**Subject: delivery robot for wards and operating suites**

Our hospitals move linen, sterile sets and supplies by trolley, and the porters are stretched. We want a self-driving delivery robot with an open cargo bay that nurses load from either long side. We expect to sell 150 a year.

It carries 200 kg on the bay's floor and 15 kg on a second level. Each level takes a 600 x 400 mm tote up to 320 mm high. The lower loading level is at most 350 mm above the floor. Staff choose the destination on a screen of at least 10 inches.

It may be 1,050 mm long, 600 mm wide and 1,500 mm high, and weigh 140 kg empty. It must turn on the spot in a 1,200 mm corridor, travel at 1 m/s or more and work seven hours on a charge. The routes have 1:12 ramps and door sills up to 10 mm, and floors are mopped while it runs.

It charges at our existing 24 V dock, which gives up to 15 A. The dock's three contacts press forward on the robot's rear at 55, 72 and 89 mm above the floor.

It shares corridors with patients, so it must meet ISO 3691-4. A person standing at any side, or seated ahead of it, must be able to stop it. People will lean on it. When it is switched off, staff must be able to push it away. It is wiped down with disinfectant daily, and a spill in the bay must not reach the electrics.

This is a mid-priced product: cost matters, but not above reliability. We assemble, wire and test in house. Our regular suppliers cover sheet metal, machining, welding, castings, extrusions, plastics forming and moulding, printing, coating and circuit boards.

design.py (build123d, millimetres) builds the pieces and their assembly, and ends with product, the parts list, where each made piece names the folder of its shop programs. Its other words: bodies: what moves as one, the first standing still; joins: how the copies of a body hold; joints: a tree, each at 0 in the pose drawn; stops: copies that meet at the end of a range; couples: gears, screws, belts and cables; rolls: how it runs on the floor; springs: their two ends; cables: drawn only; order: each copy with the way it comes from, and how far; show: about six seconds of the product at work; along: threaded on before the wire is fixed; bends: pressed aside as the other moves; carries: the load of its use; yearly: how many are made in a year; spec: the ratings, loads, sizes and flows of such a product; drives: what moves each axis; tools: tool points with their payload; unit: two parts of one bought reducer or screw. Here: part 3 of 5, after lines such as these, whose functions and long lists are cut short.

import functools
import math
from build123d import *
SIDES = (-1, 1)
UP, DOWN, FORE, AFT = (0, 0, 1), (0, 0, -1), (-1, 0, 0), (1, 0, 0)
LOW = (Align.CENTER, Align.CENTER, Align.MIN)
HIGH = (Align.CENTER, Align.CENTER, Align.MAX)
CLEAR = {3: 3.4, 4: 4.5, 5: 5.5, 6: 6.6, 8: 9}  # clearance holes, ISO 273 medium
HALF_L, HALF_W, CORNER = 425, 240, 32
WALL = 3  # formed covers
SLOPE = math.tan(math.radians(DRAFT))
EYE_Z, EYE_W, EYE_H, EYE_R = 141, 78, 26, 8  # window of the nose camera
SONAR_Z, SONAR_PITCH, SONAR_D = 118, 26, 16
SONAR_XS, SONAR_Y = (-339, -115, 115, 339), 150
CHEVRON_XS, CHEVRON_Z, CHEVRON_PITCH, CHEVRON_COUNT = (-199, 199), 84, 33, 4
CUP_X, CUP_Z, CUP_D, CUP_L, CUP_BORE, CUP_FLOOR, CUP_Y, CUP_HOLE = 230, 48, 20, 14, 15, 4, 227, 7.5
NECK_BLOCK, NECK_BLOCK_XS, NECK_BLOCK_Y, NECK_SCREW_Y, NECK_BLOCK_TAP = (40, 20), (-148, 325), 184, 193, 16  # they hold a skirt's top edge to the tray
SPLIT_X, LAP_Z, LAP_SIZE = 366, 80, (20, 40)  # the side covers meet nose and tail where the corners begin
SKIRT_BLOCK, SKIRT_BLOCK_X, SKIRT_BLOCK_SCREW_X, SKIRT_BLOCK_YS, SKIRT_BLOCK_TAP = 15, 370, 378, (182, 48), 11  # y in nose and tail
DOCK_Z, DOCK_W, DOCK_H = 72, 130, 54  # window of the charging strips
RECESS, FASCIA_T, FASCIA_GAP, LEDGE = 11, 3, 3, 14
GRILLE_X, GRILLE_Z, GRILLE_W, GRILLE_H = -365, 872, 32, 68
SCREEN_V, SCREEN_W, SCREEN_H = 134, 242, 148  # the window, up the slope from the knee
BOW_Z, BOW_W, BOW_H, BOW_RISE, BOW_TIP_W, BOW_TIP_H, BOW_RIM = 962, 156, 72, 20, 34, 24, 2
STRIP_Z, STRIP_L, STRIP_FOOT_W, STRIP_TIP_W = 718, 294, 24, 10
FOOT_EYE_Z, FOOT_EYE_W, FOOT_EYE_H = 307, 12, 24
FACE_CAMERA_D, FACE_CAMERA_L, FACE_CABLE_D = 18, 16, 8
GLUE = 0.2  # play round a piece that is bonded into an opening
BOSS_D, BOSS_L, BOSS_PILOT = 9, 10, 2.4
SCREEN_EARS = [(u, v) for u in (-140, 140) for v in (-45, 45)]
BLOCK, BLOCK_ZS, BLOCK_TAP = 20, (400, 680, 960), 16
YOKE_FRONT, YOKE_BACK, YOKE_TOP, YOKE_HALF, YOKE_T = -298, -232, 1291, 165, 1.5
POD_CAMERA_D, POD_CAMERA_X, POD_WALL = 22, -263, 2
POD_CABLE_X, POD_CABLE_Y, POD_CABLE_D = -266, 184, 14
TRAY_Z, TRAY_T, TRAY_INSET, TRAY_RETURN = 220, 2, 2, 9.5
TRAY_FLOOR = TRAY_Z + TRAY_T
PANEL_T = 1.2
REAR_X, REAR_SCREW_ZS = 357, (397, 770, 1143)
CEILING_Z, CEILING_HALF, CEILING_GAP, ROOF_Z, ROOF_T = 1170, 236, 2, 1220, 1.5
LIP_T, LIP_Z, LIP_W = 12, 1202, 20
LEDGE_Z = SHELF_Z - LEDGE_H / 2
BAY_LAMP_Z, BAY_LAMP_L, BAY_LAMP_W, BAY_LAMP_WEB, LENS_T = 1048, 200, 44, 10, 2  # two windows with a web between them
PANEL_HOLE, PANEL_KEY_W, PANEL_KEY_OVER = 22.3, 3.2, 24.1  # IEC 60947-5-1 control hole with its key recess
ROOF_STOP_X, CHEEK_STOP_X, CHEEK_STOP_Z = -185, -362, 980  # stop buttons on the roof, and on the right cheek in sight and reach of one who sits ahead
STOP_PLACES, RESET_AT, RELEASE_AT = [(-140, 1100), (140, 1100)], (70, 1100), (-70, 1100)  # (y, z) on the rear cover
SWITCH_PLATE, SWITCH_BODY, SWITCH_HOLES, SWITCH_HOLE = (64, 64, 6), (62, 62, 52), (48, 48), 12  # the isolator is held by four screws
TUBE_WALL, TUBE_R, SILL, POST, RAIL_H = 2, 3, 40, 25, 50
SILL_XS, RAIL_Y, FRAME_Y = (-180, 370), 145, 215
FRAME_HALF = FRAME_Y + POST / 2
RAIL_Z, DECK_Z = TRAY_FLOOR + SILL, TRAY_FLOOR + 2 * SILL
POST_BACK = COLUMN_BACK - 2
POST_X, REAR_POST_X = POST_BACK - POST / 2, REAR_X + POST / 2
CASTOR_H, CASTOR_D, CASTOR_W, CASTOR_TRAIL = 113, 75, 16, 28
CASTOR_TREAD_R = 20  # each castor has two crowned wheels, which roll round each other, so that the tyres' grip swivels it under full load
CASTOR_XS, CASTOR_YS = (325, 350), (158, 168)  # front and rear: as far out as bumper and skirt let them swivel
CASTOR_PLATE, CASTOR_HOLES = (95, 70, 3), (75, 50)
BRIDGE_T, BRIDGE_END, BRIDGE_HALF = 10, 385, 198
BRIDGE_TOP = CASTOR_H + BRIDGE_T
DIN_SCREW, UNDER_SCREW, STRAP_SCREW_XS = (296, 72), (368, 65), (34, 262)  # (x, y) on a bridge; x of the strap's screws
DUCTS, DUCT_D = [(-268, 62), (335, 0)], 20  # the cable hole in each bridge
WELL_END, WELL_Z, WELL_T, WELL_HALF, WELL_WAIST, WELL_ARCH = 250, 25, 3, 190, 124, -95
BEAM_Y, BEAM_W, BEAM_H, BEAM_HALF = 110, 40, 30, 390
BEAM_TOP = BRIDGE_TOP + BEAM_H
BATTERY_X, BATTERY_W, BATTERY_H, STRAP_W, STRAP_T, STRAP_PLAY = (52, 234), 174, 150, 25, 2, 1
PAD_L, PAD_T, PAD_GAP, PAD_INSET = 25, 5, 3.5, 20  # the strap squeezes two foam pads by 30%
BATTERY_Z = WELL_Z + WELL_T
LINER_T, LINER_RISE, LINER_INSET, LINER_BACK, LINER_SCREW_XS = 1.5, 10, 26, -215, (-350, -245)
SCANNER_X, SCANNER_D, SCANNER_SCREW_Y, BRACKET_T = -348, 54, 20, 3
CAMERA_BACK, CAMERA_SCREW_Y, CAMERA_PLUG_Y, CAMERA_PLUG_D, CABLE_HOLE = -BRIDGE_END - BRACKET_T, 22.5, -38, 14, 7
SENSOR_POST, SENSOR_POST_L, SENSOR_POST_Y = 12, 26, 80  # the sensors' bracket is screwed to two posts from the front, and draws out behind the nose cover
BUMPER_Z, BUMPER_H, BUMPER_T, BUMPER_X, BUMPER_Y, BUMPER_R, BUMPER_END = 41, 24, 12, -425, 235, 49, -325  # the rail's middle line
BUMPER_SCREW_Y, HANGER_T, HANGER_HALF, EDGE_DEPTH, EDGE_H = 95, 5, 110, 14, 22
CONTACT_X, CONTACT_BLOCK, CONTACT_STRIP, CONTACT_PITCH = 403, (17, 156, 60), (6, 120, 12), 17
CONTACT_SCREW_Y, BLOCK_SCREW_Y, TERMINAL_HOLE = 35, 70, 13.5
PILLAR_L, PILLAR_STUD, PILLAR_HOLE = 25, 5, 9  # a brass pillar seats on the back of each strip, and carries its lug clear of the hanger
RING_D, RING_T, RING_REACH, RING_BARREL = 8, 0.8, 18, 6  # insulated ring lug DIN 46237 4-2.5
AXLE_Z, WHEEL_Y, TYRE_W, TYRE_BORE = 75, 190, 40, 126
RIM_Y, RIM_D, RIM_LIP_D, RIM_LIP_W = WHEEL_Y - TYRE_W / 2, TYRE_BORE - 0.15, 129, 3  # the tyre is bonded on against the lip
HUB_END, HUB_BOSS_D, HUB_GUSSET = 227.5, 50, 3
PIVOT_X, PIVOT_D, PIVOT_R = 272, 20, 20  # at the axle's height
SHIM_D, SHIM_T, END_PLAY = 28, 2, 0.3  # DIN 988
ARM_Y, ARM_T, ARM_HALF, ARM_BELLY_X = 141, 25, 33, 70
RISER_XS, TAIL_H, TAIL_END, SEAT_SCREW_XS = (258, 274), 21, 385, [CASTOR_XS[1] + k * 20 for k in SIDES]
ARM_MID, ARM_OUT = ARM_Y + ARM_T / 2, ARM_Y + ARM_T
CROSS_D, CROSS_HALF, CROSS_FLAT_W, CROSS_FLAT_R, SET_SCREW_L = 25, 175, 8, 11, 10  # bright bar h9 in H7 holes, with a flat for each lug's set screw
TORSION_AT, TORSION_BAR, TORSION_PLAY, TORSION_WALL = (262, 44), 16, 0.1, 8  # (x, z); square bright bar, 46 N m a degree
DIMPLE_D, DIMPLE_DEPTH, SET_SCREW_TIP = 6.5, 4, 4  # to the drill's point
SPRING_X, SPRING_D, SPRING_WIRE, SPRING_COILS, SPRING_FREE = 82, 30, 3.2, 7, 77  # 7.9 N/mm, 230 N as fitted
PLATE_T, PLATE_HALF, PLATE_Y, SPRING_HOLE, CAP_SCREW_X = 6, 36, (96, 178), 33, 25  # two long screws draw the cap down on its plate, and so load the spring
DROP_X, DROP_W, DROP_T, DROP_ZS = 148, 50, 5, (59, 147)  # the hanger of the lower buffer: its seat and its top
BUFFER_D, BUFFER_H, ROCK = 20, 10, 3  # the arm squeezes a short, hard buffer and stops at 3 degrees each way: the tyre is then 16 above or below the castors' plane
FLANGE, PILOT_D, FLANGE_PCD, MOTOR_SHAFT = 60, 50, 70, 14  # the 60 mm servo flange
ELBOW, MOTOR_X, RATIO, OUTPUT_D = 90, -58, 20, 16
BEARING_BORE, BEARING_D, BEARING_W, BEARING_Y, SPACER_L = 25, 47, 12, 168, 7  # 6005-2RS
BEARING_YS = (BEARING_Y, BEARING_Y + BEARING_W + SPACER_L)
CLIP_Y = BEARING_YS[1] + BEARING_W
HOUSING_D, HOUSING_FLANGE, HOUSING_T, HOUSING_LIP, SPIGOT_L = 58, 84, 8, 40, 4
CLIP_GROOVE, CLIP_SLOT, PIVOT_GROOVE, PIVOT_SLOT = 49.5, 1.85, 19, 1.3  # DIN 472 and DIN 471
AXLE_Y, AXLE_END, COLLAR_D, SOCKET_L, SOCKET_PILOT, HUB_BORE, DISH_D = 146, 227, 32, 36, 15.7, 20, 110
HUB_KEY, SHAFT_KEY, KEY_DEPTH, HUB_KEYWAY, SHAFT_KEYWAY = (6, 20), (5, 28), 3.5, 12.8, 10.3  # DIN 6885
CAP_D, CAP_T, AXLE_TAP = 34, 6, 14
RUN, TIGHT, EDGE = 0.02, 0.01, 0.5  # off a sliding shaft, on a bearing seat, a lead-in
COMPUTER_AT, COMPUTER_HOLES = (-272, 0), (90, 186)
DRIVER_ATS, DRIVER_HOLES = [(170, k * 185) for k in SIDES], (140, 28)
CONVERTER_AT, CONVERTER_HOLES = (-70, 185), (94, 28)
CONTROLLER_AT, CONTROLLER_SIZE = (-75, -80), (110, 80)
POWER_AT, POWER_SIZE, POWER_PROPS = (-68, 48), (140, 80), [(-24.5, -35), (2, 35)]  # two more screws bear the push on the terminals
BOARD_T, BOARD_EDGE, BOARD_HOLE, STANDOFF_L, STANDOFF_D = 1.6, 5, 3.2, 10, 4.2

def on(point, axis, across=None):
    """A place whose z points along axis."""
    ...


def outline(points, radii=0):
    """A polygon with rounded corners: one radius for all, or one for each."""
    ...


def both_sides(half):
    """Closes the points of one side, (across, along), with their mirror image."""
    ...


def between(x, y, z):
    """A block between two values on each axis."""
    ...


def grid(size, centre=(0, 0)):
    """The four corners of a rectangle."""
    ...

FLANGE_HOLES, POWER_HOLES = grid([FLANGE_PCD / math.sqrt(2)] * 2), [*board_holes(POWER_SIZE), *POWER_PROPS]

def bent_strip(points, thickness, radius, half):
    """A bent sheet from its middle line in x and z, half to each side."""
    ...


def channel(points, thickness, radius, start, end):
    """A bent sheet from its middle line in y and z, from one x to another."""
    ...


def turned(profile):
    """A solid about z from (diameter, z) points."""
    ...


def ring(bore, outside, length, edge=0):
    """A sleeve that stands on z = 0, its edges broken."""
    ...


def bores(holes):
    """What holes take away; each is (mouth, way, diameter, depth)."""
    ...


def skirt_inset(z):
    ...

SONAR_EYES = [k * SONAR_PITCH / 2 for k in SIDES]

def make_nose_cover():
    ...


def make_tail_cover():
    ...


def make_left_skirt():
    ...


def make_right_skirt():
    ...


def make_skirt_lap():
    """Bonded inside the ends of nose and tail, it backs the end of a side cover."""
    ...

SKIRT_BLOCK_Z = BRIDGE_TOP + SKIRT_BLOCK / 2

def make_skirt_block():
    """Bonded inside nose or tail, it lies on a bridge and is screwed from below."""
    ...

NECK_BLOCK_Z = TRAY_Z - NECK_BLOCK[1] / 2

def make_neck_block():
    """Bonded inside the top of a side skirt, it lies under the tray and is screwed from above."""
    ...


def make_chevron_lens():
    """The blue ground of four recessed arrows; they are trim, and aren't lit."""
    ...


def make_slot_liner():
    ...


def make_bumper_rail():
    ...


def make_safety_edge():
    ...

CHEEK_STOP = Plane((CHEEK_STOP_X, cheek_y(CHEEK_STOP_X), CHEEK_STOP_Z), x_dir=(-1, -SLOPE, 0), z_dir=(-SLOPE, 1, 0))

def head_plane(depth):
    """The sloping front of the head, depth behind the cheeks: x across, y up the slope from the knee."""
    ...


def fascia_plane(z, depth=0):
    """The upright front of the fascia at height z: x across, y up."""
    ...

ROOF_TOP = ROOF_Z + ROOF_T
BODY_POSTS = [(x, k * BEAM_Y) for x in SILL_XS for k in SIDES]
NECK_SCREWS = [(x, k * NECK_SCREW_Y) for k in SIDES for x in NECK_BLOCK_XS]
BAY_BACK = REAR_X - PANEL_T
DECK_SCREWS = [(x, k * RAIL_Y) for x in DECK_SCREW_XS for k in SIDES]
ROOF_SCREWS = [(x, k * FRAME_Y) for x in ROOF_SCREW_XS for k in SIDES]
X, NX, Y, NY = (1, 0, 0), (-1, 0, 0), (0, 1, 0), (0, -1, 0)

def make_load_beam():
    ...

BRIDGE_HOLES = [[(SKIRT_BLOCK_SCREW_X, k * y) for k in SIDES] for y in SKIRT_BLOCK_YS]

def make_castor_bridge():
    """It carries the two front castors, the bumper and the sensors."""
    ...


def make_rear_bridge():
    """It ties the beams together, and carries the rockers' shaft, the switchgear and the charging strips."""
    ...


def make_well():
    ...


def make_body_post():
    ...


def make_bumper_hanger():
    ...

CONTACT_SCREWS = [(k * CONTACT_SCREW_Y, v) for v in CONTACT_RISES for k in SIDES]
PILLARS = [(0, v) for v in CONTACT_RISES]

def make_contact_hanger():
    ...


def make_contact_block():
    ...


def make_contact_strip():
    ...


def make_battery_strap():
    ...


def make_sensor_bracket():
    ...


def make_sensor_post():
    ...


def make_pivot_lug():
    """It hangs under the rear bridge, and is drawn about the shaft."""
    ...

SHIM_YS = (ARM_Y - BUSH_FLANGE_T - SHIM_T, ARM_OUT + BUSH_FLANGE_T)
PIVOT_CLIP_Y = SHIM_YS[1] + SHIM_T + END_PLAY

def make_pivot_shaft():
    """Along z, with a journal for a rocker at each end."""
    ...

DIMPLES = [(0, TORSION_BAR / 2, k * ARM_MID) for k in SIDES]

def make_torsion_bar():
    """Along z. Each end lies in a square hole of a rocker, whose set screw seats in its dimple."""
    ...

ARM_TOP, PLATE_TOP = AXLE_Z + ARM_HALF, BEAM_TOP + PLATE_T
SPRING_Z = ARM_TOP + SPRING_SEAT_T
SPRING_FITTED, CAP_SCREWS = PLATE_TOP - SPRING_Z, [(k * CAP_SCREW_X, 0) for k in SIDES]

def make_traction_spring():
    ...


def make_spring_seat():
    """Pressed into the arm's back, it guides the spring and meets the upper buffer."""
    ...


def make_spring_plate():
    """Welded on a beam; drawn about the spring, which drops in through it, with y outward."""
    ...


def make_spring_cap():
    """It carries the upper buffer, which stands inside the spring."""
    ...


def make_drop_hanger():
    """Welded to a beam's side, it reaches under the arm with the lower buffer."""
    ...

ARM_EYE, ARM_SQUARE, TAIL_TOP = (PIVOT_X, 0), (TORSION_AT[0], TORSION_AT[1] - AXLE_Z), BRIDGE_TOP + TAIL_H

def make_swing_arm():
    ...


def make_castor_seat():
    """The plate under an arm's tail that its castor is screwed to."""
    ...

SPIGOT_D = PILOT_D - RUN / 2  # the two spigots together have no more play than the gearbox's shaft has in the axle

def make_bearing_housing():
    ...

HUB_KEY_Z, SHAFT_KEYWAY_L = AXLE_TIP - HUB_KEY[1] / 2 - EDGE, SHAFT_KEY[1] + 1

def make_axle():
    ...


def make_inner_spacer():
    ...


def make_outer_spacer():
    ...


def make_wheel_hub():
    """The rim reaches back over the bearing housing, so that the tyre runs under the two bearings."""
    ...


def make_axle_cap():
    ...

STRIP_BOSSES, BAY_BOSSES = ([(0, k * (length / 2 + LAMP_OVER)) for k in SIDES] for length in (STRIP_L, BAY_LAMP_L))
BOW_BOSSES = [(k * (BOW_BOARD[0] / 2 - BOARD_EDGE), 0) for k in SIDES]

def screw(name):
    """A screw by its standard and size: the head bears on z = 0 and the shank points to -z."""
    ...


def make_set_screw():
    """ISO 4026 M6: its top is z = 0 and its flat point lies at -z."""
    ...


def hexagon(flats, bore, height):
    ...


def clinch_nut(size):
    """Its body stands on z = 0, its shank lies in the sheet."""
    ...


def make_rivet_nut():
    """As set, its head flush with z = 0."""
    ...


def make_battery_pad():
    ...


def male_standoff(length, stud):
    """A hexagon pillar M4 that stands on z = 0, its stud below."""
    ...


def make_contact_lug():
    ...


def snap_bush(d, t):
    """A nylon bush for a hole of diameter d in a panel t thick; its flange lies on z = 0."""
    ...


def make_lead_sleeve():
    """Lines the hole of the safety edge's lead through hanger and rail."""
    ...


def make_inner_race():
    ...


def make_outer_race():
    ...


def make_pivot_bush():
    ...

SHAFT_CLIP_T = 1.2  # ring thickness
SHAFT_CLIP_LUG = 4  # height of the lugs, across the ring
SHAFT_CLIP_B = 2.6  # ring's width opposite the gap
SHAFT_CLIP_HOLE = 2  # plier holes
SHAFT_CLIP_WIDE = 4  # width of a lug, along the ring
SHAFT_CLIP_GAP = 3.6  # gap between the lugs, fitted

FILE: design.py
def make_shaft_clip_ring():
    inner = PIVOT_GROOVE / 2  # it sits on the groove's floor
    across = SHAFT_CLIP_GAP / 2 + SHAFT_CLIP_WIDE / 2  # from the middle to a plier hole
    with BuildPart() as ring:
        with BuildSketch() as flat:
            with Locations((0, 0.2 * SHAFT_CLIP_B)):
                Circle(inner + 0.8 * SHAFT_CLIP_B)  # off centre: the ring thins towards its lugs
            with Locations((-across, -0.6 * inner), (across, -0.6 * inner)):
                Rectangle(SHAFT_CLIP_WIDE, inner + SHAFT_CLIP_LUG, align=(Align.CENTER, Align.MAX))
            Circle(inner + SHAFT_CLIP_LUG, mode=Mode.INTERSECT)
            Circle(inner, mode=Mode.SUBTRACT)
            Rectangle(SHAFT_CLIP_GAP, inner + 2 * SHAFT_CLIP_LUG, align=(Align.CENTER, Align.MAX), mode=Mode.SUBTRACT)
            fillet(flat.vertices(), 0.15 * SHAFT_CLIP_B)
            down = math.sqrt((inner + SHAFT_CLIP_LUG - SHAFT_CLIP_HOLE) ** 2 - across**2)
            with Locations((-across, -down), (across, -down)):
                Circle(SHAFT_CLIP_HOLE / 2, mode=Mode.SUBTRACT)  # for the pliers
        extrude(amount=SHAFT_CLIP_T)
    return ring.part


BORE_CLIP_T = 1.75  # ring thickness
BORE_CLIP_LUG = 6.4  # height of the lugs, across the ring
BORE_CLIP_B = 4.4  # ring's width opposite the gap
BORE_CLIP_HOLE = 2.5  # plier holes
BORE_CLIP_GROOVE = 49.5  # groove diameter
BORE_CLIP_GAP = 7.3  # gap between the lugs, fitted


def make_bore_clip_ring():
    outer = BORE_CLIP_GROOVE / 2  # it presses on the groove's floor
    reach, across = outer - BORE_CLIP_LUG + BORE_CLIP_HOLE, BORE_CLIP_GAP / 2 + BORE_CLIP_HOLE  # a plier hole from the middle of the ring, and of the gap
    turn = math.asin(across / reach)
    with BuildPart() as ring:
        with BuildSketch() as flat:
            Circle(outer + BORE_CLIP_B)
            with Locations((0, -0.2 * BORE_CLIP_B)):
                Circle(outer - 0.8 * BORE_CLIP_B, mode=Mode.SUBTRACT)  # off centre: the ring thins towards its lugs
            with Locations(Location((0, 0, 0), (0, 0, math.degrees(turn)))):
                with Locations((-BORE_CLIP_GAP / 4, -outer)):
                    Rectangle(2 * BORE_CLIP_HOLE + BORE_CLIP_GAP / 2, 2 * BORE_CLIP_LUG)
            mirror(about=Plane.YZ)
            Circle(outer, mode=Mode.INTERSECT)
            Rectangle(BORE_CLIP_GAP, 2 * outer, align=(Align.CENTER, Align.MAX), mode=Mode.SUBTRACT)
            fillet(flat.vertices(), 0.2 * BORE_CLIP_B)
            with Locations(*[(side * across, -reach * math.cos(turn)) for side in (-1, 1)]):
                Circle(BORE_CLIP_HOLE / 2, mode=Mode.SUBTRACT)  # for the pliers
        extrude(amount=BORE_CLIP_T)
    return ring.part


def parallel_key(width, length):
    with BuildPart() as key:
        with BuildSketch():
            SlotOverall(length, width)
        extrude(amount=width)
    return key.part


def make_buffer():
    return turned([(0, -10), (6, -10), (6, 0), (BUFFER_D, 0), (BUFFER_D, BUFFER_H), (0, BUFFER_H)])


def make_tyre():
    with BuildPart() as tyre:
        add(ring(TYRE_BORE, 2 * AXLE_Z, TYRE_W))
        fillet(tyre.edges().filter_by(GeomType.CIRCLE).group_by(SortBy.RADIUS)[-1], 4)
    return tyre.part


# ======== Castor: the plate's top is z = 0 and the wheel trails at +x
CASTOR_AXLE, CASTOR_HUB, CASTOR_RACE, CASTOR_CROWN = CASTOR_D / 2 - CASTOR_H, 2 * CASTOR_W + 5, 52, -13


def make_castor_plate():
    with BuildPart() as plate:
        Box(*CASTOR_PLATE, align=HIGH)
        fillet(plate.edges().filter_by(Axis.Z), 8)
        with Locations(grid(CASTOR_HOLES)):
            Hole(CLEAR[8] / 2)
        add(turned([(0, -1), (CASTOR_RACE - 4, -1), (CASTOR_RACE - 4, -7.9), (10, -7.9), (10, CASTOR_CROWN - 3.1), (16, CASTOR_CROWN - 3.1), (14, CASTOR_CROWN - 6), (0, CASTOR_CROWN - 6)]))
    return plate.part


def make_castor_fork():
    with BuildPart() as fork:
        add(channel([(y, z) for y, z in both_sides([(CASTOR_HUB / 2 + 1.5, -CASTOR_H), (CASTOR_HUB / 2 + 1.5, CASTOR_CROWN - 1.5)])], 3, 3, -CASTOR_D, CASTOR_D))
        with BuildSketch(Plane.XZ):
            half = CASTOR_RACE / 2
            add(outline([(-half, 0), (-half, CASTOR_CROWN - 8), (CASTOR_TRAIL - 6, CASTOR_AXLE - 11), (CASTOR_TRAIL + 13, CASTOR_AXLE - 11), (half, 0)], [0, 5, 9, 9, 0]))
        extrude(amount=CASTOR_D, both=True, mode=Mode.INTERSECT)
        with Locations((0, 0, CASTOR_CROWN)):
            Cylinder(CASTOR_RACE / 2, 5, align=LOW)
            Cylinder(5.1, 20, mode=Mode.SUBTRACT)
        with Locations(on((CASTOR_TRAIL, 0, CASTOR_AXLE), Y)):
            Cylinder(4, CASTOR_HUB + 10)
    return fork.part


def make_castor_wheel():
    """One of a castor's two, along z; each turns by itself on the axle."""
    with BuildPart() as wheel:
        with BuildSketch(Plane.XZ):
            with Locations((CASTOR_D / 2 - CASTOR_TREAD_R, 0)):
                Circle(CASTOR_TREAD_R)
            Rectangle(CASTOR_D, CASTOR_W, align=(Align.MIN, Align.CENTER), mode=Mode.INTERSECT)
        revolve(axis=Axis.Z)
        Cylinder(10, CASTOR_HUB / 2 - 0.4)
        Hole(4.1)
    return wheel.part


# ======== Right-angle planetary gearbox: z = 0 on its flange, the output along +z, the motor toward -x
SHAFT_SHOULDER, SHAFT_END, SHAFT_KEY_Z, TAP_DEPTH = 4, 36, 20, 12
GEARBOX_THREADS = [*[((x, y, 0), DOWN) for x, y in FLANGE_HOLES], *[((MOTOR_X, u, v - ELBOW), AFT) for u, v in FLANGE_HOLES]]


def make_gearbox_case():
    with BuildPart() as case:
        Box(FLANGE, FLANGE, TAP_DEPTH + 2, align=HIGH)
        add(between((MOTOR_X, FLANGE / 2), (-FLANGE / 2, FLANGE / 2), (-ELBOW - FLANGE / 2, FLANGE / 2 - ELBOW)))
        chamfer(case.edges().filter_by(Axis.Z).filter_by_position(Axis.Z, -20, 0), 1.5)
        Cylinder(FLANGE / 2 - 1, ELBOW, align=HIGH)
        Cylinder(SPIGOT_D / 2, 3, align=LOW)
        add(turned([(0, 3), (20.2, 3), (20.2, -9.9), (44, -9.9), (44, -50.1), (16.2, -50.1), (16.2, -ELBOW), (0, -ELBOW)]), mode=Mode.SUBTRACT)
        with Locations(on((MOTOR_X, 0, -ELBOW), AFT)):
            add(turned([(0, 0), (PILOT_D, 0), (PILOT_D, 3.5), (20, 3.5), (20, 4.9), (24.2, 4.9), (24.2, 70.1), (0, 70.1)]), mode=Mode.SUBTRACT)
        add(bores([(at, way, 5, TAP_DEPTH) for at, way in GEARBOX_THREADS]), mode=Mode.SUBTRACT)
    return case.part


def make_gearbox_output():
    d = OUTPUT_D - RUN
    with BuildPart() as output:
        add(turned([(0, 12.5 - ELBOW), (16, 12.5 - ELBOW), (16, -50), (42, -50), (42, -10), (20, -10), (20, SHAFT_SHOULDER), (d, SHAFT_SHOULDER), (d, SHAFT_END - EDGE), (d - 1, SHAFT_END), (0, SHAFT_END)]))
        with Locations(on((OUTPUT_D / 2 - 3, 0, SHAFT_KEY_Z), X, UP)):
            add(parallel_key(*SHAFT_KEY), mode=Mode.SUBTRACT)
    return output.part


def make_gearbox_input():
    with BuildPart() as coupling:
        with Locations(on((MOTOR_X, 0, -ELBOW), AFT)):
            add(turned([(MOTOR_SHAFT, 5), (24, 5), (24, 70), (0, 70), (0, 32), (MOTOR_SHAFT, 32)]))
    return coupling.part


# ======== Servo motor: z = 0 on its flange, the shaft along +z, the plugs at +y
MOTOR_FLANGE_T, MOTOR_ZS = 8, (-80, -112, -134)  # ends of stator, brake and encoder


def motor_section(start, end):
    with BuildPart() as body:
        with BuildSketch(Plane.XY.offset(start)):
            RectangleRounded(FLANGE, FLANGE, 2)
            with Locations(grid((FLANGE, FLANGE))):
                RectangleRounded(21, 21, 5, mode=Mode.SUBTRACT)
        extrude(amount=end - start)
    return body.part


def make_motor_stator():
    with BuildPart() as stator:
        with BuildSketch():
            RectangleRounded(FLANGE, FLANGE, 2)
            with Locations(FLANGE_HOLES):
                Circle(CLEAR[5] / 2, mode=Mode.SUBTRACT)
        extrude(amount=-MOTOR_FLANGE_T)
        add(motor_section(-MOTOR_FLANGE_T, MOTOR_ZS[0]))
        Cylinder(SPIGOT_D / 2, 3, align=LOW)
        add(between((-10, 10), (FLANGE / 2, FLANGE / 2 + 9), (-74, -52)))
        add(turned([(0, 3), (15.1, 3), (15.1, -13.9), (31, -13.9), (31, -70.1), (8.1, -70.1), (8.1, MOTOR_ZS[0]), (0, MOTOR_ZS[0])]), mode=Mode.SUBTRACT)
    return stator.part


def make_motor_rotor():
    return turned([(0, -124), (8, -124), (8, -100), (40, -100), (40, -96), (8, -96), (8, -70), (30, -70), (30, -14), (15, -14), (15, 4), (MOTOR_SHAFT, 4), (MOTOR_SHAFT, 30), (0, 30)])


def make_motor_brake():
    with BuildPart() as brake:
        add(motor_section(*MOTOR_ZS[:2]))
        add(turned([(0, MOTOR_ZS[0]), (9, MOTOR_ZS[0]), (9, -95.8), (42, -95.8), (42, -100.2), (9, -100.2), (9, MOTOR_ZS[1]), (0, MOTOR_ZS[1])]), mode=Mode.SUBTRACT)
    return brake.part


def make_motor_encoder():
    with BuildPart() as encoder:
        add(motor_section(*MOTOR_ZS[1:]))
        add(between((-8, 8), (FLANGE / 2, FLANGE / 2 + 7), (-132, -116)))
        add(bores([((0, 0, MOTOR_ZS[1]), DOWN, 9, 13)]), mode=Mode.SUBTRACT)
    return encoder.part


# ======== Electrical units
BATTERY_PLUG, BATTERY_PLUG_SIZE, UNIT_FOOT, JACK = (200, -34), (36, 34, 16), 2, (18, 8, 12)
HANDLE_Y, HANDLE_L, HANDLE_H, HANDLE_W, HANDLE_T = 66, 120, 40, 16, 8  # the pack's two carrying handles
COMPUTER_SIZE, DRIVER_SIZE, CONVERTER_SIZE = (120, 170, 66), (120, 72, 32), (74, 74, 32)
# A unit's sockets: the way that each faces, its place along that face, its height
COMPUTER_PLUGS = {**{name: (FORE, 24 * k - 60, 50) for k, name in enumerate(("left speaker", "left pod", "face", "screen", "right pod", "right speaker"))},
                  **{name: (AFT, y, 50) for name, y in (("nose", -36), ("scanner", -12), ("bus", 36), ("radio", 60))}, "supply": (Y, -13, 20)}
DRIVER_PLUGS = {name: (way, 24 * k - 24, 23) for way, names in ((FORE, ("bus", "motor", "encoder")), (AFT, ("link", "supply", "stop"))) for k, name in enumerate(names)}
CONVERTER_PLUGS = {"in": (AFT, 0, 20), "out": (FORE, 24, 20)}
DIN_L, DIN_H, DIN_HOOK = 176, 7.5, 0.6  # top-hat rail 35 x 7.5, IEC 60715
# Cases: length, height of top and terminals over the rail, length of the top; a device to DIN 43880, the safety relay, a terminal block
MODULAR, TALL, SQUAT = (88, 70, 42, 45), (101, 120, 100, 58), (44, 46, 42, 12)
# The switchgear: y on the rail, width, terminals in a row, case
DIN_UNITS = {"contactor": (-69.5, 36, 3, MODULAR), "aux": (-42, 18, 1, MODULAR), "main": (-23.5, 18, 1, MODULAR), "minus": (0, 27, 3, SQUAT),
             "charge": (23.5, 18, 1, MODULAR), "safety": (56, 45, 6, TALL), "precharge": (83, 8, 1, SQUAT)}


def make_battery():
    handle = bent_strip(both_sides([(HANDLE_L / 2, 0), (HANDLE_L / 2, HANDLE_H)]), HANDLE_T, HANDLE_T, HANDLE_W / 2)
    with BuildPart() as battery:
        add(between(BATTERY_X, (-BATTERY_W / 2, BATTERY_W / 2), (BATTERY_Z, BATTERY_Z + BATTERY_H)))
        fillet(battery.edges(), 6)
        with Locations((*BATTERY_PLUG, BATTERY_Z + BATTERY_H)):
            Box(*BATTERY_PLUG_SIZE, align=LOW)
        with Locations([(sum(BATTERY_X) / 2, k * HANDLE_Y, BATTERY_Z + BATTERY_H) for k in SIDES]):
            add(handle)
    return battery.part


def socket_mouth(size, plug):
    """The middle of a socket's mouth on a case of that size."""
    way, along, z = plug
    reach = [v / 2 + JACK[1] / 2 for v in size[:2]]
    return Vector(way[0] * reach[0], along, z) if way[0] else Vector(along, way[1] * reach[1], z)


def cased_unit(size, holes, fins, plugs):
    """A finned case on a foot with four screw holes, and its keyed sockets."""
    length, width, height = size
    with BuildPart() as unit:
        with BuildSketch():
            RectangleRounded(max(length, holes[0] + 10), max(width, holes[1] + 10), 3)
            with Locations(grid(holes)):
                Circle(CLEAR[4] / 2, mode=Mode.SUBTRACT)
        extrude(amount=UNIT_FOOT)
        Box(*size, align=LOW)
        with Locations((0, 0, height)):
            with GridLocations(length / fins, 0, fins - 1, 1):
                Box(length / fins / 2, width, 6, align=HIGH, mode=Mode.SUBTRACT)
        for plug in plugs.values():
            with Locations(on(socket_mouth(size, plug), plug[0], UP)):
                Box(JACK[2], JACK[0], JACK[1], align=HIGH)
    return unit.part


def make_computer():
    return cased_unit(COMPUTER_SIZE, COMPUTER_HOLES, 12, COMPUTER_PLUGS)


def make_servo_driver():
    return cased_unit(DRIVER_SIZE, DRIVER_HOLES, 12, DRIVER_PLUGS)


def make_converter():
    return cased_unit(CONVERTER_SIZE, CONVERTER_HOLES, 8, CONVERTER_PLUGS)


def make_din_rail():
    with BuildPart() as rail:
        add(bent_strip(both_sides([(17.5, DIN_H - 0.5), (13, DIN_H - 0.5), (13, 0.5)]), 1, 0.8, DIN_L / 2))
        add(bores([((0, k * DIN_SCREW[1], 0), UP, CLEAR[5], 1) for k in SIDES]), mode=Mode.SUBTRACT)
    return rail.part


def din_terminal(name, end, pole):
    """A terminal in the front (-1) or rear (1) row of a device; poles count from -y."""
    _, width, poles, (length, _, shoulder, _) = DIN_UNITS[name]
    return (end * (length / 2 - 9), (pole - (poles - 1) / 2) * width / (poles + 0.5), DIN_H + shoulder)


def din_unit(name):
    """A device whose foot snaps over the rail's lips, with a row of terminals on each shoulder."""
    _, width, poles, (length, top, shoulder, crown) = DIN_UNITS[name]
    lip, hook, end, nose = 17.5, 17.5 - DIN_HOOK, length / 2, crown / 2
    half = [(lip, DIN_H), (lip, DIN_H - 1), (hook, DIN_H - 1), (lip + 1, 3), (end, 3), (end, DIN_H + shoulder), (nose, DIN_H + shoulder), (nose, DIN_H + top)]
    with BuildPart() as unit:
        with BuildSketch(Plane.XZ):
            Polygon(*both_sides(half), align=None)
        extrude(amount=width / 2, both=True)
        add(bores([(din_terminal(name, k, i), DOWN, 5, 1) for k in SIDES for i in range(poles)]), mode=Mode.SUBTRACT)
    return unit.part


SCANNER_Z, SCANNER_BASE = BRIDGE_TOP + BRACKET_T, 36


def make_scanner():
    with BuildPart() as scanner:
        Box(60, 60, SCANNER_BASE, align=LOW)
        fillet(scanner.edges().filter_by(Axis.Z), 6)
        add(turned([(0, 0), (SCANNER_D, 0), (SCANNER_D, 50), (SCANNER_D - 8, 50), (SCANNER_D - 2, 76), (SCANNER_D, 76), (SCANNER_D, 83), (SCANNER_D - 6, 86), (0, 86)]))
        add(bores([((0, k * SCANNER_SCREW_Y, 0), UP, 3, 8) for k in SIDES]), mode=Mode.SUBTRACT)
    return scanner.part


def make_nose_camera():
    depth = CAMERA_BACK + HALF_L - 6
    with BuildPart() as camera:
        with BuildSketch():
            RectangleRounded(92, 30, 8)
        extrude(amount=depth)
        add(bores([((u, 0, depth), DOWN, d, 1.5) for u, d in ((-24, 14), (0, 8), (24, 14))]), mode=Mode.SUBTRACT)
        add(bores([((k * CAMERA_SCREW_Y, 0, 0), UP, 3, 7) for k in SIDES]), mode=Mode.SUBTRACT)
    return camera.part


def make_sonar():
    with BuildPart() as sonar:
        with BuildSketch(Plane.XY.offset(-WALL - 0.4)):
            RectangleRounded(48, 21, 3)
        extrude(amount=-13)
        with Locations([(u, 0, -0.3) for u in SONAR_EYES]):
            Cylinder(SONAR_D / 2, WALL + 1, align=HIGH)
            Cylinder(SONAR_D / 2 - 2, 1, align=HIGH, mode=Mode.SUBTRACT)
    return sonar.part


def make_pod_camera():
    d = POD_CAMERA_D
    return turned([(0, -24), (d, -24), (d, 0), (d + 6, 0), (d + 5, 1.5), (d - 6, 1.5), (d - 8, 0.5), (0, 0.5)])


def make_face_camera():
    d = FACE_CAMERA_D
    return turned([(0, BOW_RISE - FACE_CAMERA_L), (d, BOW_RISE - FACE_CAMERA_L), (d, BOW_RISE), (d - 6, BOW_RISE), (d - 8, BOW_RISE - 1), (0, BOW_RISE - 1)])


def make_foot_sensor():
    with BuildPart() as sensor:
        with BuildSketch():
            SlotOverall(FOOT_EYE_H - 2 * GLUE, FOOT_EYE_W - 2 * GLUE, rotation=90)
        extrude(amount=FASCIA_T)
        Box(22, 32, 9, align=HIGH)
        add(bores([((0, k * 5, FASCIA_T), DOWN, 6, 0.8) for k in SIDES]), mode=Mode.SUBTRACT)
    return sensor.part


SCREEN_T = 14


def make_screen():
    with BuildPart() as screen:
        Box(SCREEN_W + 20, SCREEN_H + 18, SCREEN_T, align=HIGH)
        with Locations((0, -20, -SCREEN_T)):
            Box(150, 80, 12, align=HIGH)
        with BuildSketch(Plane.XY.offset(-BOSS_L)):
            with Locations(SCREEN_EARS):
                RectangleRounded(20, 14, 2)
                Circle(BOARD_HOLE / 2, mode=Mode.SUBTRACT)
        extrude(amount=-BOARD_T)
    return screen.part


def make_speaker():
    with BuildPart() as speaker:
        with BuildSketch():
            RectangleRounded(GRILLE_W + 3, GRILLE_H + 10, 4)
        extrude(amount=-16)
        with BuildSketch():
            SlotOverall(GRILLE_H, GRILLE_W - 3, rotation=90)
        extrude(amount=-3, mode=Mode.SUBTRACT)
    return speaker.part


def make_radio():
    with BuildPart() as radio:
        Box(70, 100, 20, align=LOW)
        fillet(radio.edges().filter_by(Axis.Z), 6)
    return radio.part


# Panel controls: the collar seats on z = 0, the nut and the contacts lie behind the cover.
CONTROL_D, CONTROL_NECK = 22, -13


def control_lug():
    """It stands in the key recess of the panel's hole."""
    return between((-1.5, 1.5), (CONTROL_D / 2 - 1, PANEL_KEY_OVER - PANEL_HOLE / 2 - 0.3), (-2, 0))


def control_body(front):
    with BuildPart() as body:
        add(turned([(0, CONTROL_NECK), (CONTROL_D, CONTROL_NECK), (CONTROL_D, 0), (29.5, 0), *front]))
        add(control_lug())
    return body.part


def make_push_button():
    return control_body([(29.5, 6), (27.5, 8), (22, 8), (22, 10), (0, 10)])


RELEASE_RIM = 9  # bezel height above the panel
RELEASE_FACE = 19  # diameter of the lock in the bezel
RELEASE_TALL = 42  # top of the key above the panel
RELEASE_TURN = 45  # against its spring
RELEASE_DEPTH = 45  # depth behind the panel's front
RELEASE_BLOCK = (10, 40, 26)  # one contact block
RELEASE_PITCH = 20  # between the two blocks


def make_release_switch():
    with BuildPart() as body:
        add(control_body([(29.5, RELEASE_RIM - 1.5), (26.5, RELEASE_RIM), (0, RELEASE_RIM)]))
        with Locations((0, 0, 2)):
            Cylinder(RELEASE_FACE / 2 + 0.15, RELEASE_RIM, align=LOW, mode=Mode.SUBTRACT)
    return body.part


def make_release_key():
    """The lock with its key in it; in service the staff carry the key."""
    with BuildPart() as lock:
        with Locations((0, 0, 2)):
            Cylinder(RELEASE_FACE / 2, RELEASE_RIM - 1, align=LOW)
            Box(2, 8, RELEASE_TALL - 20, align=LOW)
        with BuildSketch(Plane.YZ):
            with Locations((0, RELEASE_TALL - 10)):
                RectangleRounded(24, 20, 7)
            with Locations((0, RELEASE_TALL - 5)):
                Circle(2.5, mode=Mode.SUBTRACT)  # for a key ring
        extrude(amount=1, both=True)
    return lock.part


def make_release_contacts():
    with BuildPart() as contacts:
        with Locations((0, 0, CONTROL_NECK)):
            Box(30, 34, 6, align=HIGH)  # coupling on the body's end
        with Locations([(k * RELEASE_PITCH / 2, 0, -RELEASE_DEPTH) for k in SIDES]):
            Box(*RELEASE_BLOCK, align=LOW)
            with Locations([(0, k * RELEASE_BLOCK[1] / 2, 8) for k in SIDES]):
                Box(5, 8, 4, mode=Mode.SUBTRACT)  # the wire goes in at the block's end
    return contacts.part


def make_main_switch():
    """The isolator's plate and its handle, switched on."""
    t = SWITCH_PLATE[2]
    with BuildPart() as switch:
        Box(*SWITCH_PLATE, align=LOW)
        fillet(switch.edges().filter_by(Axis.Z), 5)
        with Locations([(*p, t) for p in grid(SWITCH_HOLES)]):
            Hole(CLEAR[4] / 2)
        add(turned([(0, CONTROL_NECK), (8, CONTROL_NECK), (8, t), (40, t), (38, t + 8), (0, t + 8)]))
        with Locations((0, 0, t + 8)):
            Box(10, 44, 16, align=LOW)
    return switch.part


def make_switch_contacts():
    with BuildPart() as contacts:
        with Locations((0, 0, -WALL)):
            Box(*SWITCH_BODY, align=HIGH)
        fillet(contacts.edges().filter_by(Axis.Z), 4)
        add(bores([((0, 0, -WALL), DOWN, 8.2, 12), *[((*p, -WALL), DOWN, 4, 12) for p in grid(SWITCH_HOLES)]]), mode=Mode.SUBTRACT)
    return contacts.part


def make_charge_socket():
    with BuildPart() as socket:
        add(control_body([(29.5, 3), (24, 3), (24, 9), (30, 9), (30, 13), (27, 15), (0, 15)]))
        add(between((-6, 6), (10, 19), (1, 14)))
    return socket.part


def make_panel_nut():
    with BuildPart() as nut:
        with Locations((0, 0, -WALL - 6)):
            add(hexagon(27, CONTROL_D, 6))
    return nut.part


STOP_D = 22  # threaded body in the hole
STOP_COLLAR = 29.5  # collar diameter
STOP_COLLAR_H = 11  # collar height
STOP_HEAD = 40  # mushroom head diameter
STOP_HEAD_H = 19  # head height
STOP_RISE = 39  # head's top above the panel
STOP_TRAVEL = 5  # travel to the latch
STOP_PANEL = 2  # panel thickness that it is drawn for
STOP_MAX_PANEL = 5  # thickest panel
STOP_NUT = 29  # fixing ring diameter
STOP_NUT_H = 6  # fixing ring height
STOP_DEEP = 47  # depth behind the panel's front
STOP_BLOCK_W = 10  # width of one contact block
STOP_BLOCK_L = 38  # length of the contact blocks
STOP_BLOCKS = 3  # contact blocks side by side
STOP_SCREW = 5.5  # head of a terminal screw, turned from behind
STOP_TENON = (16, 10, 3)


def make_stop_body():
    with BuildPart() as body:
        Cylinder(STOP_COLLAR / 2, STOP_COLLAR_H, align=LOW)
        fillet(body.edges().group_by(Axis.Z)[-1], 1.2)
        Cylinder(STOP_D / 2, STOP_MAX_PANEL + STOP_NUT_H + 2, rotation=(180, 0, 0), align=LOW)
        add(control_lug())
        with Locations((0, 0, CONTROL_NECK)):
            Box(*STOP_TENON, align=HIGH)
        with Locations((0, 0, STOP_COLLAR_H)):
            Cylinder(0.41 * STOP_D + 0.15, 2 * STOP_TRAVEL + 2, mode=Mode.SUBTRACT)  # the head's stem slides here
    return body.part


def make_stop_head():
    with BuildPart() as head:
        with Locations((0, 0, STOP_RISE - STOP_HEAD_H / 2)):
            Cylinder(STOP_HEAD / 2, STOP_HEAD_H)
        fillet(head.edges().group_by(Axis.Z)[-1], 0.5 * STOP_HEAD_H)
        fillet(head.edges().group_by(Axis.Z)[0], 1.5)
        with Locations((0, 0, STOP_COLLAR_H - 0.8)):
            Cylinder(0.41 * STOP_D, STOP_RISE - STOP_COLLAR_H - 2, align=LOW)
        with BuildSketch(Plane.XY.offset(STOP_RISE)):  # arrows that show the way to turn
            for angle in (0, 120, 240):
                SlotArc(CenterArc((0, 0), 0.19 * STOP_HEAD, angle, 60), 0.035 * STOP_HEAD)
            with PolarLocations(0.19 * STOP_HEAD, 3):
                RegularPolygon(0.07 * STOP_HEAD, 3, rotation=30)
        extrude(amount=-0.7, mode=Mode.SUBTRACT)
    return head.part


def make_stop_nut():
    with BuildPart() as nut:
        with Locations((0, 0, -STOP_PANEL - STOP_NUT_H / 2)):
            Cylinder(STOP_NUT / 2, STOP_NUT_H)
            with PolarLocations(STOP_NUT / 2, 12):
                Cylinder(0.05 * STOP_NUT, STOP_NUT_H, mode=Mode.SUBTRACT)
            Cylinder(STOP_D / 2, STOP_NUT_H, mode=Mode.SUBTRACT)
    return nut.part


def make_stop_contacts():
    top = -STOP_MAX_PANEL - STOP_NUT_H - 2
    with BuildPart() as contacts:
        with Locations((0, 0, top - 3)):
            Box(STOP_COLLAR, STOP_COLLAR, 6)  # coupling on the body's end
        fillet(contacts.edges().filter_by(Axis.Z), 2)
        with Locations((0, 0, top)):
            Box(*STOP_TENON, align=HIGH, mode=Mode.SUBTRACT)
        with Locations((0, 0, (top - 6 - STOP_DEEP) / 2)):
            with GridLocations(STOP_BLOCK_W, 0, STOP_BLOCKS, 1):
                Box(STOP_BLOCK_W - 0.3, STOP_BLOCK_L, STOP_DEEP + top - 6)
        with GridLocations(STOP_BLOCK_W, STOP_BLOCK_L, STOP_BLOCKS, 2):
            with Locations((0, 0, 8 - STOP_DEEP)):
                Box(4.5, 12, 4.5, mode=Mode.SUBTRACT)  # the wire goes in at the block's end
        with GridLocations(STOP_BLOCK_W, STOP_BLOCK_L - 10, STOP_BLOCKS, 2):
            with Locations((0, 0, -STOP_DEEP)):
                Cylinder(STOP_SCREW / 2 + 0.5, 6, mode=Mode.SUBTRACT)
            with Locations((0, 0, 2.2 - STOP_DEEP)):
                Cylinder(STOP_SCREW / 2, 2.4)  # terminal screw, sunk
            with Locations((0, 0, 1 - STOP_DEEP)):
                Box(STOP_SCREW, 1, 1.6, mode=Mode.SUBTRACT)
    return contacts.part


# ======== Places
def axle(side, y):
    """On a wheel's axis, z outward."""
    return on((0, side * y, AXLE_Z), (0, side, 0), X)


def pivot(side, y):
    """On the rockers' shaft, z outward."""
    return Pos(PIVOT_X, 0) * axle(side, y)


def twin_wheels(x, y):
    """The middles of the two wheels of the castor that swivels about x, y."""
    return [(x + CASTOR_TRAIL, y + k * CASTOR_HUB / 4, CASTOR_D / 2) for k in SIDES]


def motor(side):
    return on((MOTOR_X, side * (ARM_Y - ELBOW), AXLE_Z), AFT, Y)


def fascia(z, depth=0):
    return Location(fascia_plane(z, depth))


def bay_lamp(depth):
    return on((BAY_BACK + depth, 0, BAY_LAMP_Z), FORE, NY)


def inside_skirt(x, side, z):
    return on((x, side * (HALF_W - WALL - skirt_inset(z)), z), (0, -side, -SLOPE), X)


def control(at):
    return on((HALF_L, *at), AFT, Y)


def on_rail(name):
    return Pos(DIN_SCREW[0], DIN_UNITS[name][0], BRIDGE_TOP)


HERE, ABOUT, OVER = Location(), Rot(0, 0, 180), Rot(180, 0, 0)
CASTORS = [(i * x, k * y) for i, x, y in zip(SIDES, CASTOR_XS, CASTOR_YS) for k in SIDES]
SCREEN = Location(head_plane(RECESS)) * Pos(0, SCREEN_V)
LAMP_DEPTH = FASCIA_T + BOSS_L
BOSSES = [*[SCREEN * Pos(u, v, -BOSS_L) for u, v in SCREEN_EARS], *[fascia(BOW_Z, LAMP_DEPTH) * Pos(*p) for p in BOW_BOSSES],
          *[fascia(STRIP_Z, LAMP_DEPTH) * Pos(*p) for p in STRIP_BOSSES], *[bay_lamp(PANEL_T + BOSS_L) * Pos(*p) for p in BAY_BOSSES]]
SONAR_IN = skirt_inset(SONAR_Z)
SONARS = [*[on((x, k * (HALF_W - SONAR_IN), SONAR_Z), (0, k, 0), X) for k in SIDES for x in SONAR_XS],
          *[on((i * (HALF_L - SONAR_IN), k * SONAR_Y, SONAR_Z), (i, 0, 0), Y) for i in SIDES for k in SIDES]]
CUPS = [on((i * CUP_X, k * CUP_Y, CUP_Z), (0, k, 0)) for k in SIDES for i in SIDES]
LINER_POSTS = [(x, k * BEAM_Y) for x in LINER_SCREW_XS for k in SIDES]
RIVET_NUTS = [*[Pos(*p, z) for places, z in ((LINER_POSTS, BEAM_TOP), (DECK_SCREWS, DECK_Z), (ROOF_SCREWS, ROOF_Z)) for p in places], *[on((*p, CEILING_Z), DOWN) for p in ROOF_SCREWS],
              *[on((x, k * y, LEDGE_Z), way) for x, y, way in ((POST_BACK, RAIL_Y, AFT), (REAR_X, FRAME_Y, FORE)) for k in SIDES]]
SLEEVES = [on((x, k * y, z), AFT) for x, y, zs in ((POST_BACK - POST, RAIL_Y, BLOCK_ZS), (REAR_X, FRAME_Y, REAR_SCREW_ZS)) for k in SIDES for z in zs]
BOARD_Z, LIP_Y = TRAY_Z + STANDOFF_L, FRAME_HALF + LIP_T / 2
SPRINGS = [Pos(SPRING_X, k * ARM_MID) * turn for k, turn in zip(SIDES, (ABOUT, HERE))]
TORSION = on((TORSION_AT[0], 0, TORSION_AT[1]), Y, X)

SET_SCREWS = [*[on((PIVOT_X + CROSS_FLAT_R + SET_SCREW_L, k * BEAM_Y, AXLE_Z), AFT) for k in SIDES],
              *[TORSION * on(at, Y) * Pos(0, 0, SET_SCREW_L - DIMPLE_DEPTH + 0.3 * SET_SCREW_TIP) for at in DIMPLES]]
COMPUTER, CONVERTER = Pos(*COMPUTER_AT, TRAY_FLOOR), Pos(*CONVERTER_AT, TRAY_FLOOR)
DRIVERS = [Pos(*at, TRAY_FLOOR) for at in DRIVER_ATS]
CONTROLLER, POWER = Pos(*CONTROLLER_AT, BOARD_Z), Pos(*POWER_AT, BOARD_Z) * ABOUT
BOW_LAMP, STRIP_LAMP, BAY_LAMP = fascia(BOW_Z, LAMP_DEPTH + BOARD_T), fascia(STRIP_Z, LAMP_DEPTH + BOARD_T), bay_lamp(PANEL_T + BOSS_L + BOARD_T)
DOCK = on((CONTACT_X, 0, DOCK_Z), AFT, Y)
STRIP_SEATS = [DOCK * Pos(*p, CONTACT_BLOCK[0] - CONTACT_STRIP[0]) for p in PILLARS]
LUG_SEATS = [seat * OVER * Pos(0, 0, PILLAR_L) for seat in STRIP_SEATS]
STOPS, STOP_WALLS = [*map(control, STOP_PLACES), Pos(ROOF_STOP_X, 0, ROOF_TOP), Location(CHEEK_STOP)], (WALL, WALL, ROOF_T, WALL)
RAIL_BUSHES = [on((x + i * POST / 2, k * POD_CABLE_Y, CEILING_Z + RAIL_H / 2), (i, 0, 0)) for i in SIDES for x, k in ((YOKE_FRONT - POST / 2, -1), (YOKE_FRONT - POST / 2, 1), (REAR_POST_X, -1))]
RADIO_Z, SEATED = 900, 0.04  # a countersunk head lies so far under the face

SCREWS = {
    "Castor screw": "ISO4762 M8x12", "Hanger screw": "ISO4762 M6x12", "Bumper screw": "ISO4762 M6x12", "Contact screw": "ISO4762 M4x16", "Block screw": "ISO4762 M5x16",
    "Housing screw": "ISO4762 M5x40", "Motor screw": "ISO4762 M5x16", "Axle screw": "ISO10642 M6x16", "Cap screw": "ISO4762 M6x30", "Strap screw": "ISO4762 M5x8",
    "Rail screw": "ISO7380 M5x8", "Bracket screw": "ISO4762 M5x12", "Scanner screw": "ISO10642 M3x8", "Camera screw": "ISO7045 M3x8", "Liner screw": "ISO7380 M4x6",
    "Skirt screw": "ISO7380 M6x12", "Unit screw": "ISO4762 M4x6", "Board screw": "ISO7380 M3x6", "Frame bolt": "ISO4762 M8x20", "Lip screw": "ISO7380 M4x8",
    "Roof screw": "ISO7380 M4x12", "Ceiling screw": "ISO7380 M4x12", "Yoke screw": "TAPPING 3.9x13", "Boss screw": "TAPPING 2.9x9.5", "Cover screw": "ISO7380 M4x40",
    "Column screw": "ISO7380 M4x40", "Deck screw": "ISO10642 M4x12", "Ledge screw": "ISO7380 M4x35", "Shelf screw": "ISO7380 M4x20", "End cover screw": "ISO4762 M4x20",
    "Set screw": "ISO4026 M6x10", "Seat screw": "ISO4762 M8x30", "Lug screw": "ISO4762 M4x6", "Neck screw": "ISO7380 M4x16", "Lens screw": "ISO7380 M3x6",
    "Switch screw": "ISO7380 M4x16"}


def spot(place, *point):
    return (place * Pos(*point)).position


def copies(piece, places):
    return [place * piece for place in places]


def screws(name, places):
    return copies(screw(SCREWS[name]), places)


if __name__ == "__main__":
    assembly = Compound(children=[
        HERE * make_well(),  # Well-1
        ABOUT * Pos(0, 0, CASTOR_H) * make_castor_bridge(),  # Castor bridge-1
        Pos(0, 0, CASTOR_H) * make_rear_bridge(),  # Rear bridge-1
        *copies(make_load_beam(), [on((0, k * BEAM_Y, BRIDGE_TOP + BEAM_H / 2), X, Y) for k in SIDES]),  # Load beam
        *copies(make_body_post(), [Pos(*p, BEAM_TOP) for p in BODY_POSTS]),  # Body post
        *copies(make_castor_plate(), [Pos(*p, CASTOR_H) for p in CASTORS]),  # Castor plate
        *copies(make_castor_fork(), [Pos(*p, CASTOR_H) for p in CASTORS]),  # Castor fork
        *copies(make_castor_wheel(), [on(at, Y) for p in CASTORS for at in twin_wheels(*p)]),  # Castor wheel
        *screws("Castor screw", [on((*p, CASTOR_H - CASTOR_PLATE[2]), DOWN) for at in CASTORS for p in grid(CASTOR_HOLES, at)]),  # Castor screw
        *copies(make_pivot_lug(), [Pos(PIVOT_X, k * BEAM_Y, AXLE_Z) for k in SIDES]),  # Pivot lug
        pivot(1, 0) * make_pivot_shaft(),  # Pivot shaft-1
        *copies(make_set_screw(), SET_SCREWS),  # Set screw
        *copies(ring(PIVOT_D, SHIM_D, SHIM_T), [pivot(k, y) for k in SIDES for y in SHIM_YS]),  # Pivot shim
        *copies(make_shaft_clip_ring(), [pivot(k, PIVOT_CLIP_Y + 0.05) for k in SIDES]),  # Pin circlip
        *copies(make_swing_arm(), [on((0, k * ARM_MID + ARM_T / 2, AXLE_Z), NY, X) for k in SIDES]),  # Swing arm
        *copies(make_pivot_bush(), [on((PIVOT_X, k * ARM_MID + j * ARM_T / 2, AXLE_Z), (0, j, 0)) for k in SIDES for j in SIDES]),  # Pivot bush
        TORSION * make_torsion_bar(),  # Torsion bar-1
        *copies(make_castor_seat(), [Pos(*CASTORS[2], BRIDGE_TOP) * OVER, Pos(*CASTORS[3], CASTOR_H)]),  # Castor seat
        *screws("Seat screw", [Pos(x, k * ARM_MID, TAIL_TOP) for k in SIDES for x in SEAT_SCREW_XS]),  # Seat screw
        *copies(make_spring_plate(), [place * Pos(0, 0, BEAM_TOP) for place in SPRINGS]),  # Spring plate
        *copies(make_spring_seat(), [place * Pos(0, 0, ARM_TOP) for place in SPRINGS]),  # Spring seat
        *copies(make_traction_spring(), [place * Pos(0, 0, SPRING_Z) for place in SPRINGS]),  # Traction spring
        *copies(make_spring_cap(), [place * Pos(0, 0, PLATE_TOP) for place in SPRINGS]),  # Spring cap
        *screws("Cap screw", [place * Pos(*p, PLATE_TOP + PLATE_T) for place in SPRINGS for p in CAP_SCREWS]),  # Cap screw
        *copies(make_drop_hanger(), [Pos(DROP_X, 0) * turn for turn in (ABOUT, HERE)]),  # Drop hanger
        *copies(make_buffer(), [on((x, k * ARM_MID, z), way) for k in SIDES for x, z, way in ((SPRING_X, PLATE_TOP, DOWN), (DROP_X, DROP_ZS[0], UP))]),  # Buffer
        *copies(make_bearing_housing(), [axle(k, ARM_OUT) for k in SIDES]),  # Bearing housing
        *copies(make_outer_race(), [axle(k, y) for k in SIDES for y in BEARING_YS]),  # Outer race
        *copies(make_inner_race(), [axle(k, y) for k in SIDES for y in BEARING_YS]),  # Inner race
        *copies(make_outer_spacer(), [axle(k, BEARING_Y + BEARING_W) for k in SIDES]),  # Outer spacer
        *copies(make_inner_spacer(), [axle(k, y + BEARING_W) for k in SIDES for y in BEARING_YS]),  # Inner spacer
        *copies(make_bore_clip_ring(), [axle(k, CLIP_Y + 0.05) for k in SIDES]),  # Bearing circlip
        *copies(make_axle(), [axle(k, ARM_OUT) for k in SIDES]),  # Axle
        *copies(parallel_key(*HUB_KEY), [axle(k, ARM_OUT) * on((HUB_BORE / 2 - KEY_DEPTH, 0, HUB_KEY_Z), X, UP) for k in SIDES]),  # Hub key
        *copies(make_wheel_hub(), [axle(k, RIM_Y) for k in SIDES]),  # Wheel hub
        *copies(make_tyre(), [axle(k, RIM_Y) for k in SIDES]),  # Tyre
        *copies(make_axle_cap(), [axle(k, HUB_END) for k in SIDES]),  # Axle cap
        *screws("Axle screw", [axle(k, HUB_END + CAP_T - SEATED) for k in SIDES]),  # Axle screw
        *copies(make_gearbox_case(), [axle(k, ARM_Y) for k in SIDES]),  # Gearbox case
        *copies(make_gearbox_output(), [axle(k, ARM_Y) for k in SIDES]),  # Gearbox output
        *copies(make_gearbox_input(), [axle(k, ARM_Y) for k in SIDES]),  # Gearbox input
        *copies(parallel_key(*SHAFT_KEY), [axle(k, ARM_Y) * on((OUTPUT_D / 2 - 3, 0, SHAFT_KEY_Z), X, UP) for k in SIDES]),  # Shaft key
        *screws("Housing screw", [axle(k, ARM_OUT + HOUSING_T) * Pos(*p) for k in SIDES for p in FLANGE_HOLES]),  # Housing screw
        *copies(make_motor_stator(), [motor(k) for k in SIDES]),  # Motor stator
        *copies(make_motor_rotor(), [motor(k) for k in SIDES]),  # Motor rotor
        *copies(make_motor_brake(), [motor(k) for k in SIDES]),  # Motor brake
        *copies(make_motor_encoder(), [motor(k) for k in SIDES]),  # Motor encoder
        *screws("Motor screw", [motor(k) * Pos(*p, -MOTOR_FLANGE_T) * OVER for k in SIDES for p in FLANGE_HOLES]),  # Motor screw
        HERE * make_battery(),  # Battery-1
        *copies(make_battery_pad(), [Pos(x - i * PAD_INSET, 0, BATTERY_Z + BATTERY_H) for i, x in zip(SIDES, BATTERY_X)]),  # Battery pad
        on((STRAP_SCREW_XS[0], 0, WELL_Z), DOWN) * clinch_nut(5),  # Strap nut-1
        *copies(snap_bush(DUCT_D, BRIDGE_T), [Pos(*p, BRIDGE_TOP) for p in DUCTS]),  # Duct bush
        HERE * make_battery_strap(),  # Battery strap-1
        *screws("Strap screw", [Pos(x, 0, z + STRAP_T) for x, z in zip(STRAP_SCREW_XS, (BATTERY_Z, BRIDGE_TOP))]),  # Strap screw
        Pos(DIN_SCREW[0], 0, BRIDGE_TOP) * make_din_rail(),  # DIN rail-1
        on_rail("main") * din_unit("main"),  # Main fuse-1
        on_rail("aux") * din_unit("aux"),  # Aux fuse-1
        on_rail("charge") * din_unit("charge"),  # Charge fuse-1
        on_rail("contactor") * din_unit("contactor"),  # Drive contactor-1
        on_rail("safety") * din_unit("safety"),  # Safety relay-1
        on_rail("minus") * din_unit("minus"),  # Minus block-1
        on_rail("precharge") * din_unit("precharge"),  # Precharge terminal-1
        *screws("Rail screw", [Pos(DIN_SCREW[0], k * DIN_SCREW[1], BRIDGE_TOP + 1) for k in SIDES]),  # Rail screw
        HERE * make_contact_hanger(),  # Contact hanger-1
        DOCK * make_contact_block(),  # Contact block-1
        *copies(make_contact_strip(), STRIP_SEATS),  # Contact strip
        *copies(male_standoff(PILLAR_L, PILLAR_STUD), [seat * OVER for seat in STRIP_SEATS]),  # Contact pillar
        *copies(make_contact_lug(), LUG_SEATS),  # Contact lug
        *screws("Lug screw", [seat * Pos(0, 0, RING_T) for seat in LUG_SEATS]),  # Lug screw
        *screws("Contact screw", [DOCK * Pos(*p) * OVER for p in CONTACT_SCREWS]),  # Contact screw
        *screws("Block screw", [DOCK * Pos(k * BLOCK_SCREW_Y, 0, -BRACKET_T) * OVER for k in SIDES]),  # Block screw
        ABOUT * make_bumper_hanger(),  # Bumper hanger-1
        HERE * make_bumper_rail(),  # Bumper rail-1
        HERE * make_safety_edge(),  # Safety edge-1
        *screws("Bumper screw", [on((BUMPER_X + BUMPER_T / 2 + HANGER_T, k * BUMPER_SCREW_Y, BUMPER_Z), AFT) for k in SIDES]),  # Bumper screw
        on((BUMPER_X + BUMPER_T / 2 + HANGER_T, 0, BUMPER_Z), AFT) * make_lead_sleeve(),  # Lead sleeve-1
        *screws("Hanger screw", [on((i * UNDER_SCREW[0], k * UNDER_SCREW[1], CASTOR_H - t), DOWN) for i, t in zip(SIDES, (HANGER_T, BRACKET_T)) for k in SIDES]),  # Hanger screw
        HERE * make_sensor_bracket(),  # Sensor bracket-1
        Pos(SCANNER_X, 0, SCANNER_Z) * make_scanner(),  # Laser scanner-1
        on((CAMERA_BACK, 0, EYE_Z), FORE, NY) * make_nose_camera(),  # Nose camera-1
        *screws("Scanner screw", [on((SCANNER_X, k * SCANNER_SCREW_Y, BRIDGE_TOP + SEATED), DOWN) for k in SIDES]),  # Scanner screw
        *screws("Camera screw", [on((CAMERA_BACK + BRACKET_T, k * CAMERA_SCREW_Y, EYE_Z), AFT) for k in SIDES]),  # Camera screw
        *copies(make_sensor_post(), [Pos(SENSOR_POST / 2 - BRIDGE_END, k * SENSOR_POST_Y, BRIDGE_TOP) for k in SIDES]),  # Sensor post
        *screws("Bracket screw", [on((CAMERA_BACK, k * SENSOR_POST_Y, EYE_Z), FORE) for k in SIDES]),  # Bracket screw
        *copies(make_rivet_nut(), RIVET_NUTS),  # Rivet nut
        *copies(male_standoff(LINER_RISE, 8), [Pos(*p, BEAM_TOP) for p in LINER_POSTS]),  # Liner standoff
        HERE * make_slot_liner(),  # Slot liner-1
        *screws("Liner screw", [Pos(*p, BEAM_TOP + LINER_RISE + LINER_T) for p in LINER_POSTS]),  # Liner screw
        HERE * make_nose_cover(),  # Nose cover-1
        HERE * make_tail_cover(),  # Tail cover-1
        HERE * make_left_skirt(),  # Left skirt-1
        HERE * make_right_skirt(),  # Right skirt-1
        *copies(make_skirt_lap(), [inside_skirt(i * (SPLIT_X - 1), k, LAP_Z) for i in SIDES for k in SIDES]),  # Skirt lap
        *copies(make_skirt_block(), [turn * Pos(SKIRT_BLOCK_X, y, SKIRT_BLOCK_Z) for turn, holes in zip((ABOUT, HERE), BRIDGE_HOLES) for _, y in holes]),  # Skirt block
        *screws("End cover screw", [turn * on((*p, CASTOR_H), DOWN) for turn, holes in zip((ABOUT, HERE), BRIDGE_HOLES) for p in holes]),  # End cover screw
        *copies(make_neck_block(), [on((x, k * NECK_BLOCK_Y, NECK_BLOCK_Z), UP, (0, k, 0)) for k in SIDES for x in NECK_BLOCK_XS]),  # Neck block
        *screws("Neck screw", [Pos(*p, TRAY_FLOOR) for p in NECK_SCREWS]),  # Neck screw
        *copies(make_sonar(), SONARS),  # Sonar
        *copies(make_chevron_lens(), [inside_skirt(x, k, CHEVRON_Z) for k in SIDES for x in CHEVRON_XS]),  # Chevron lens
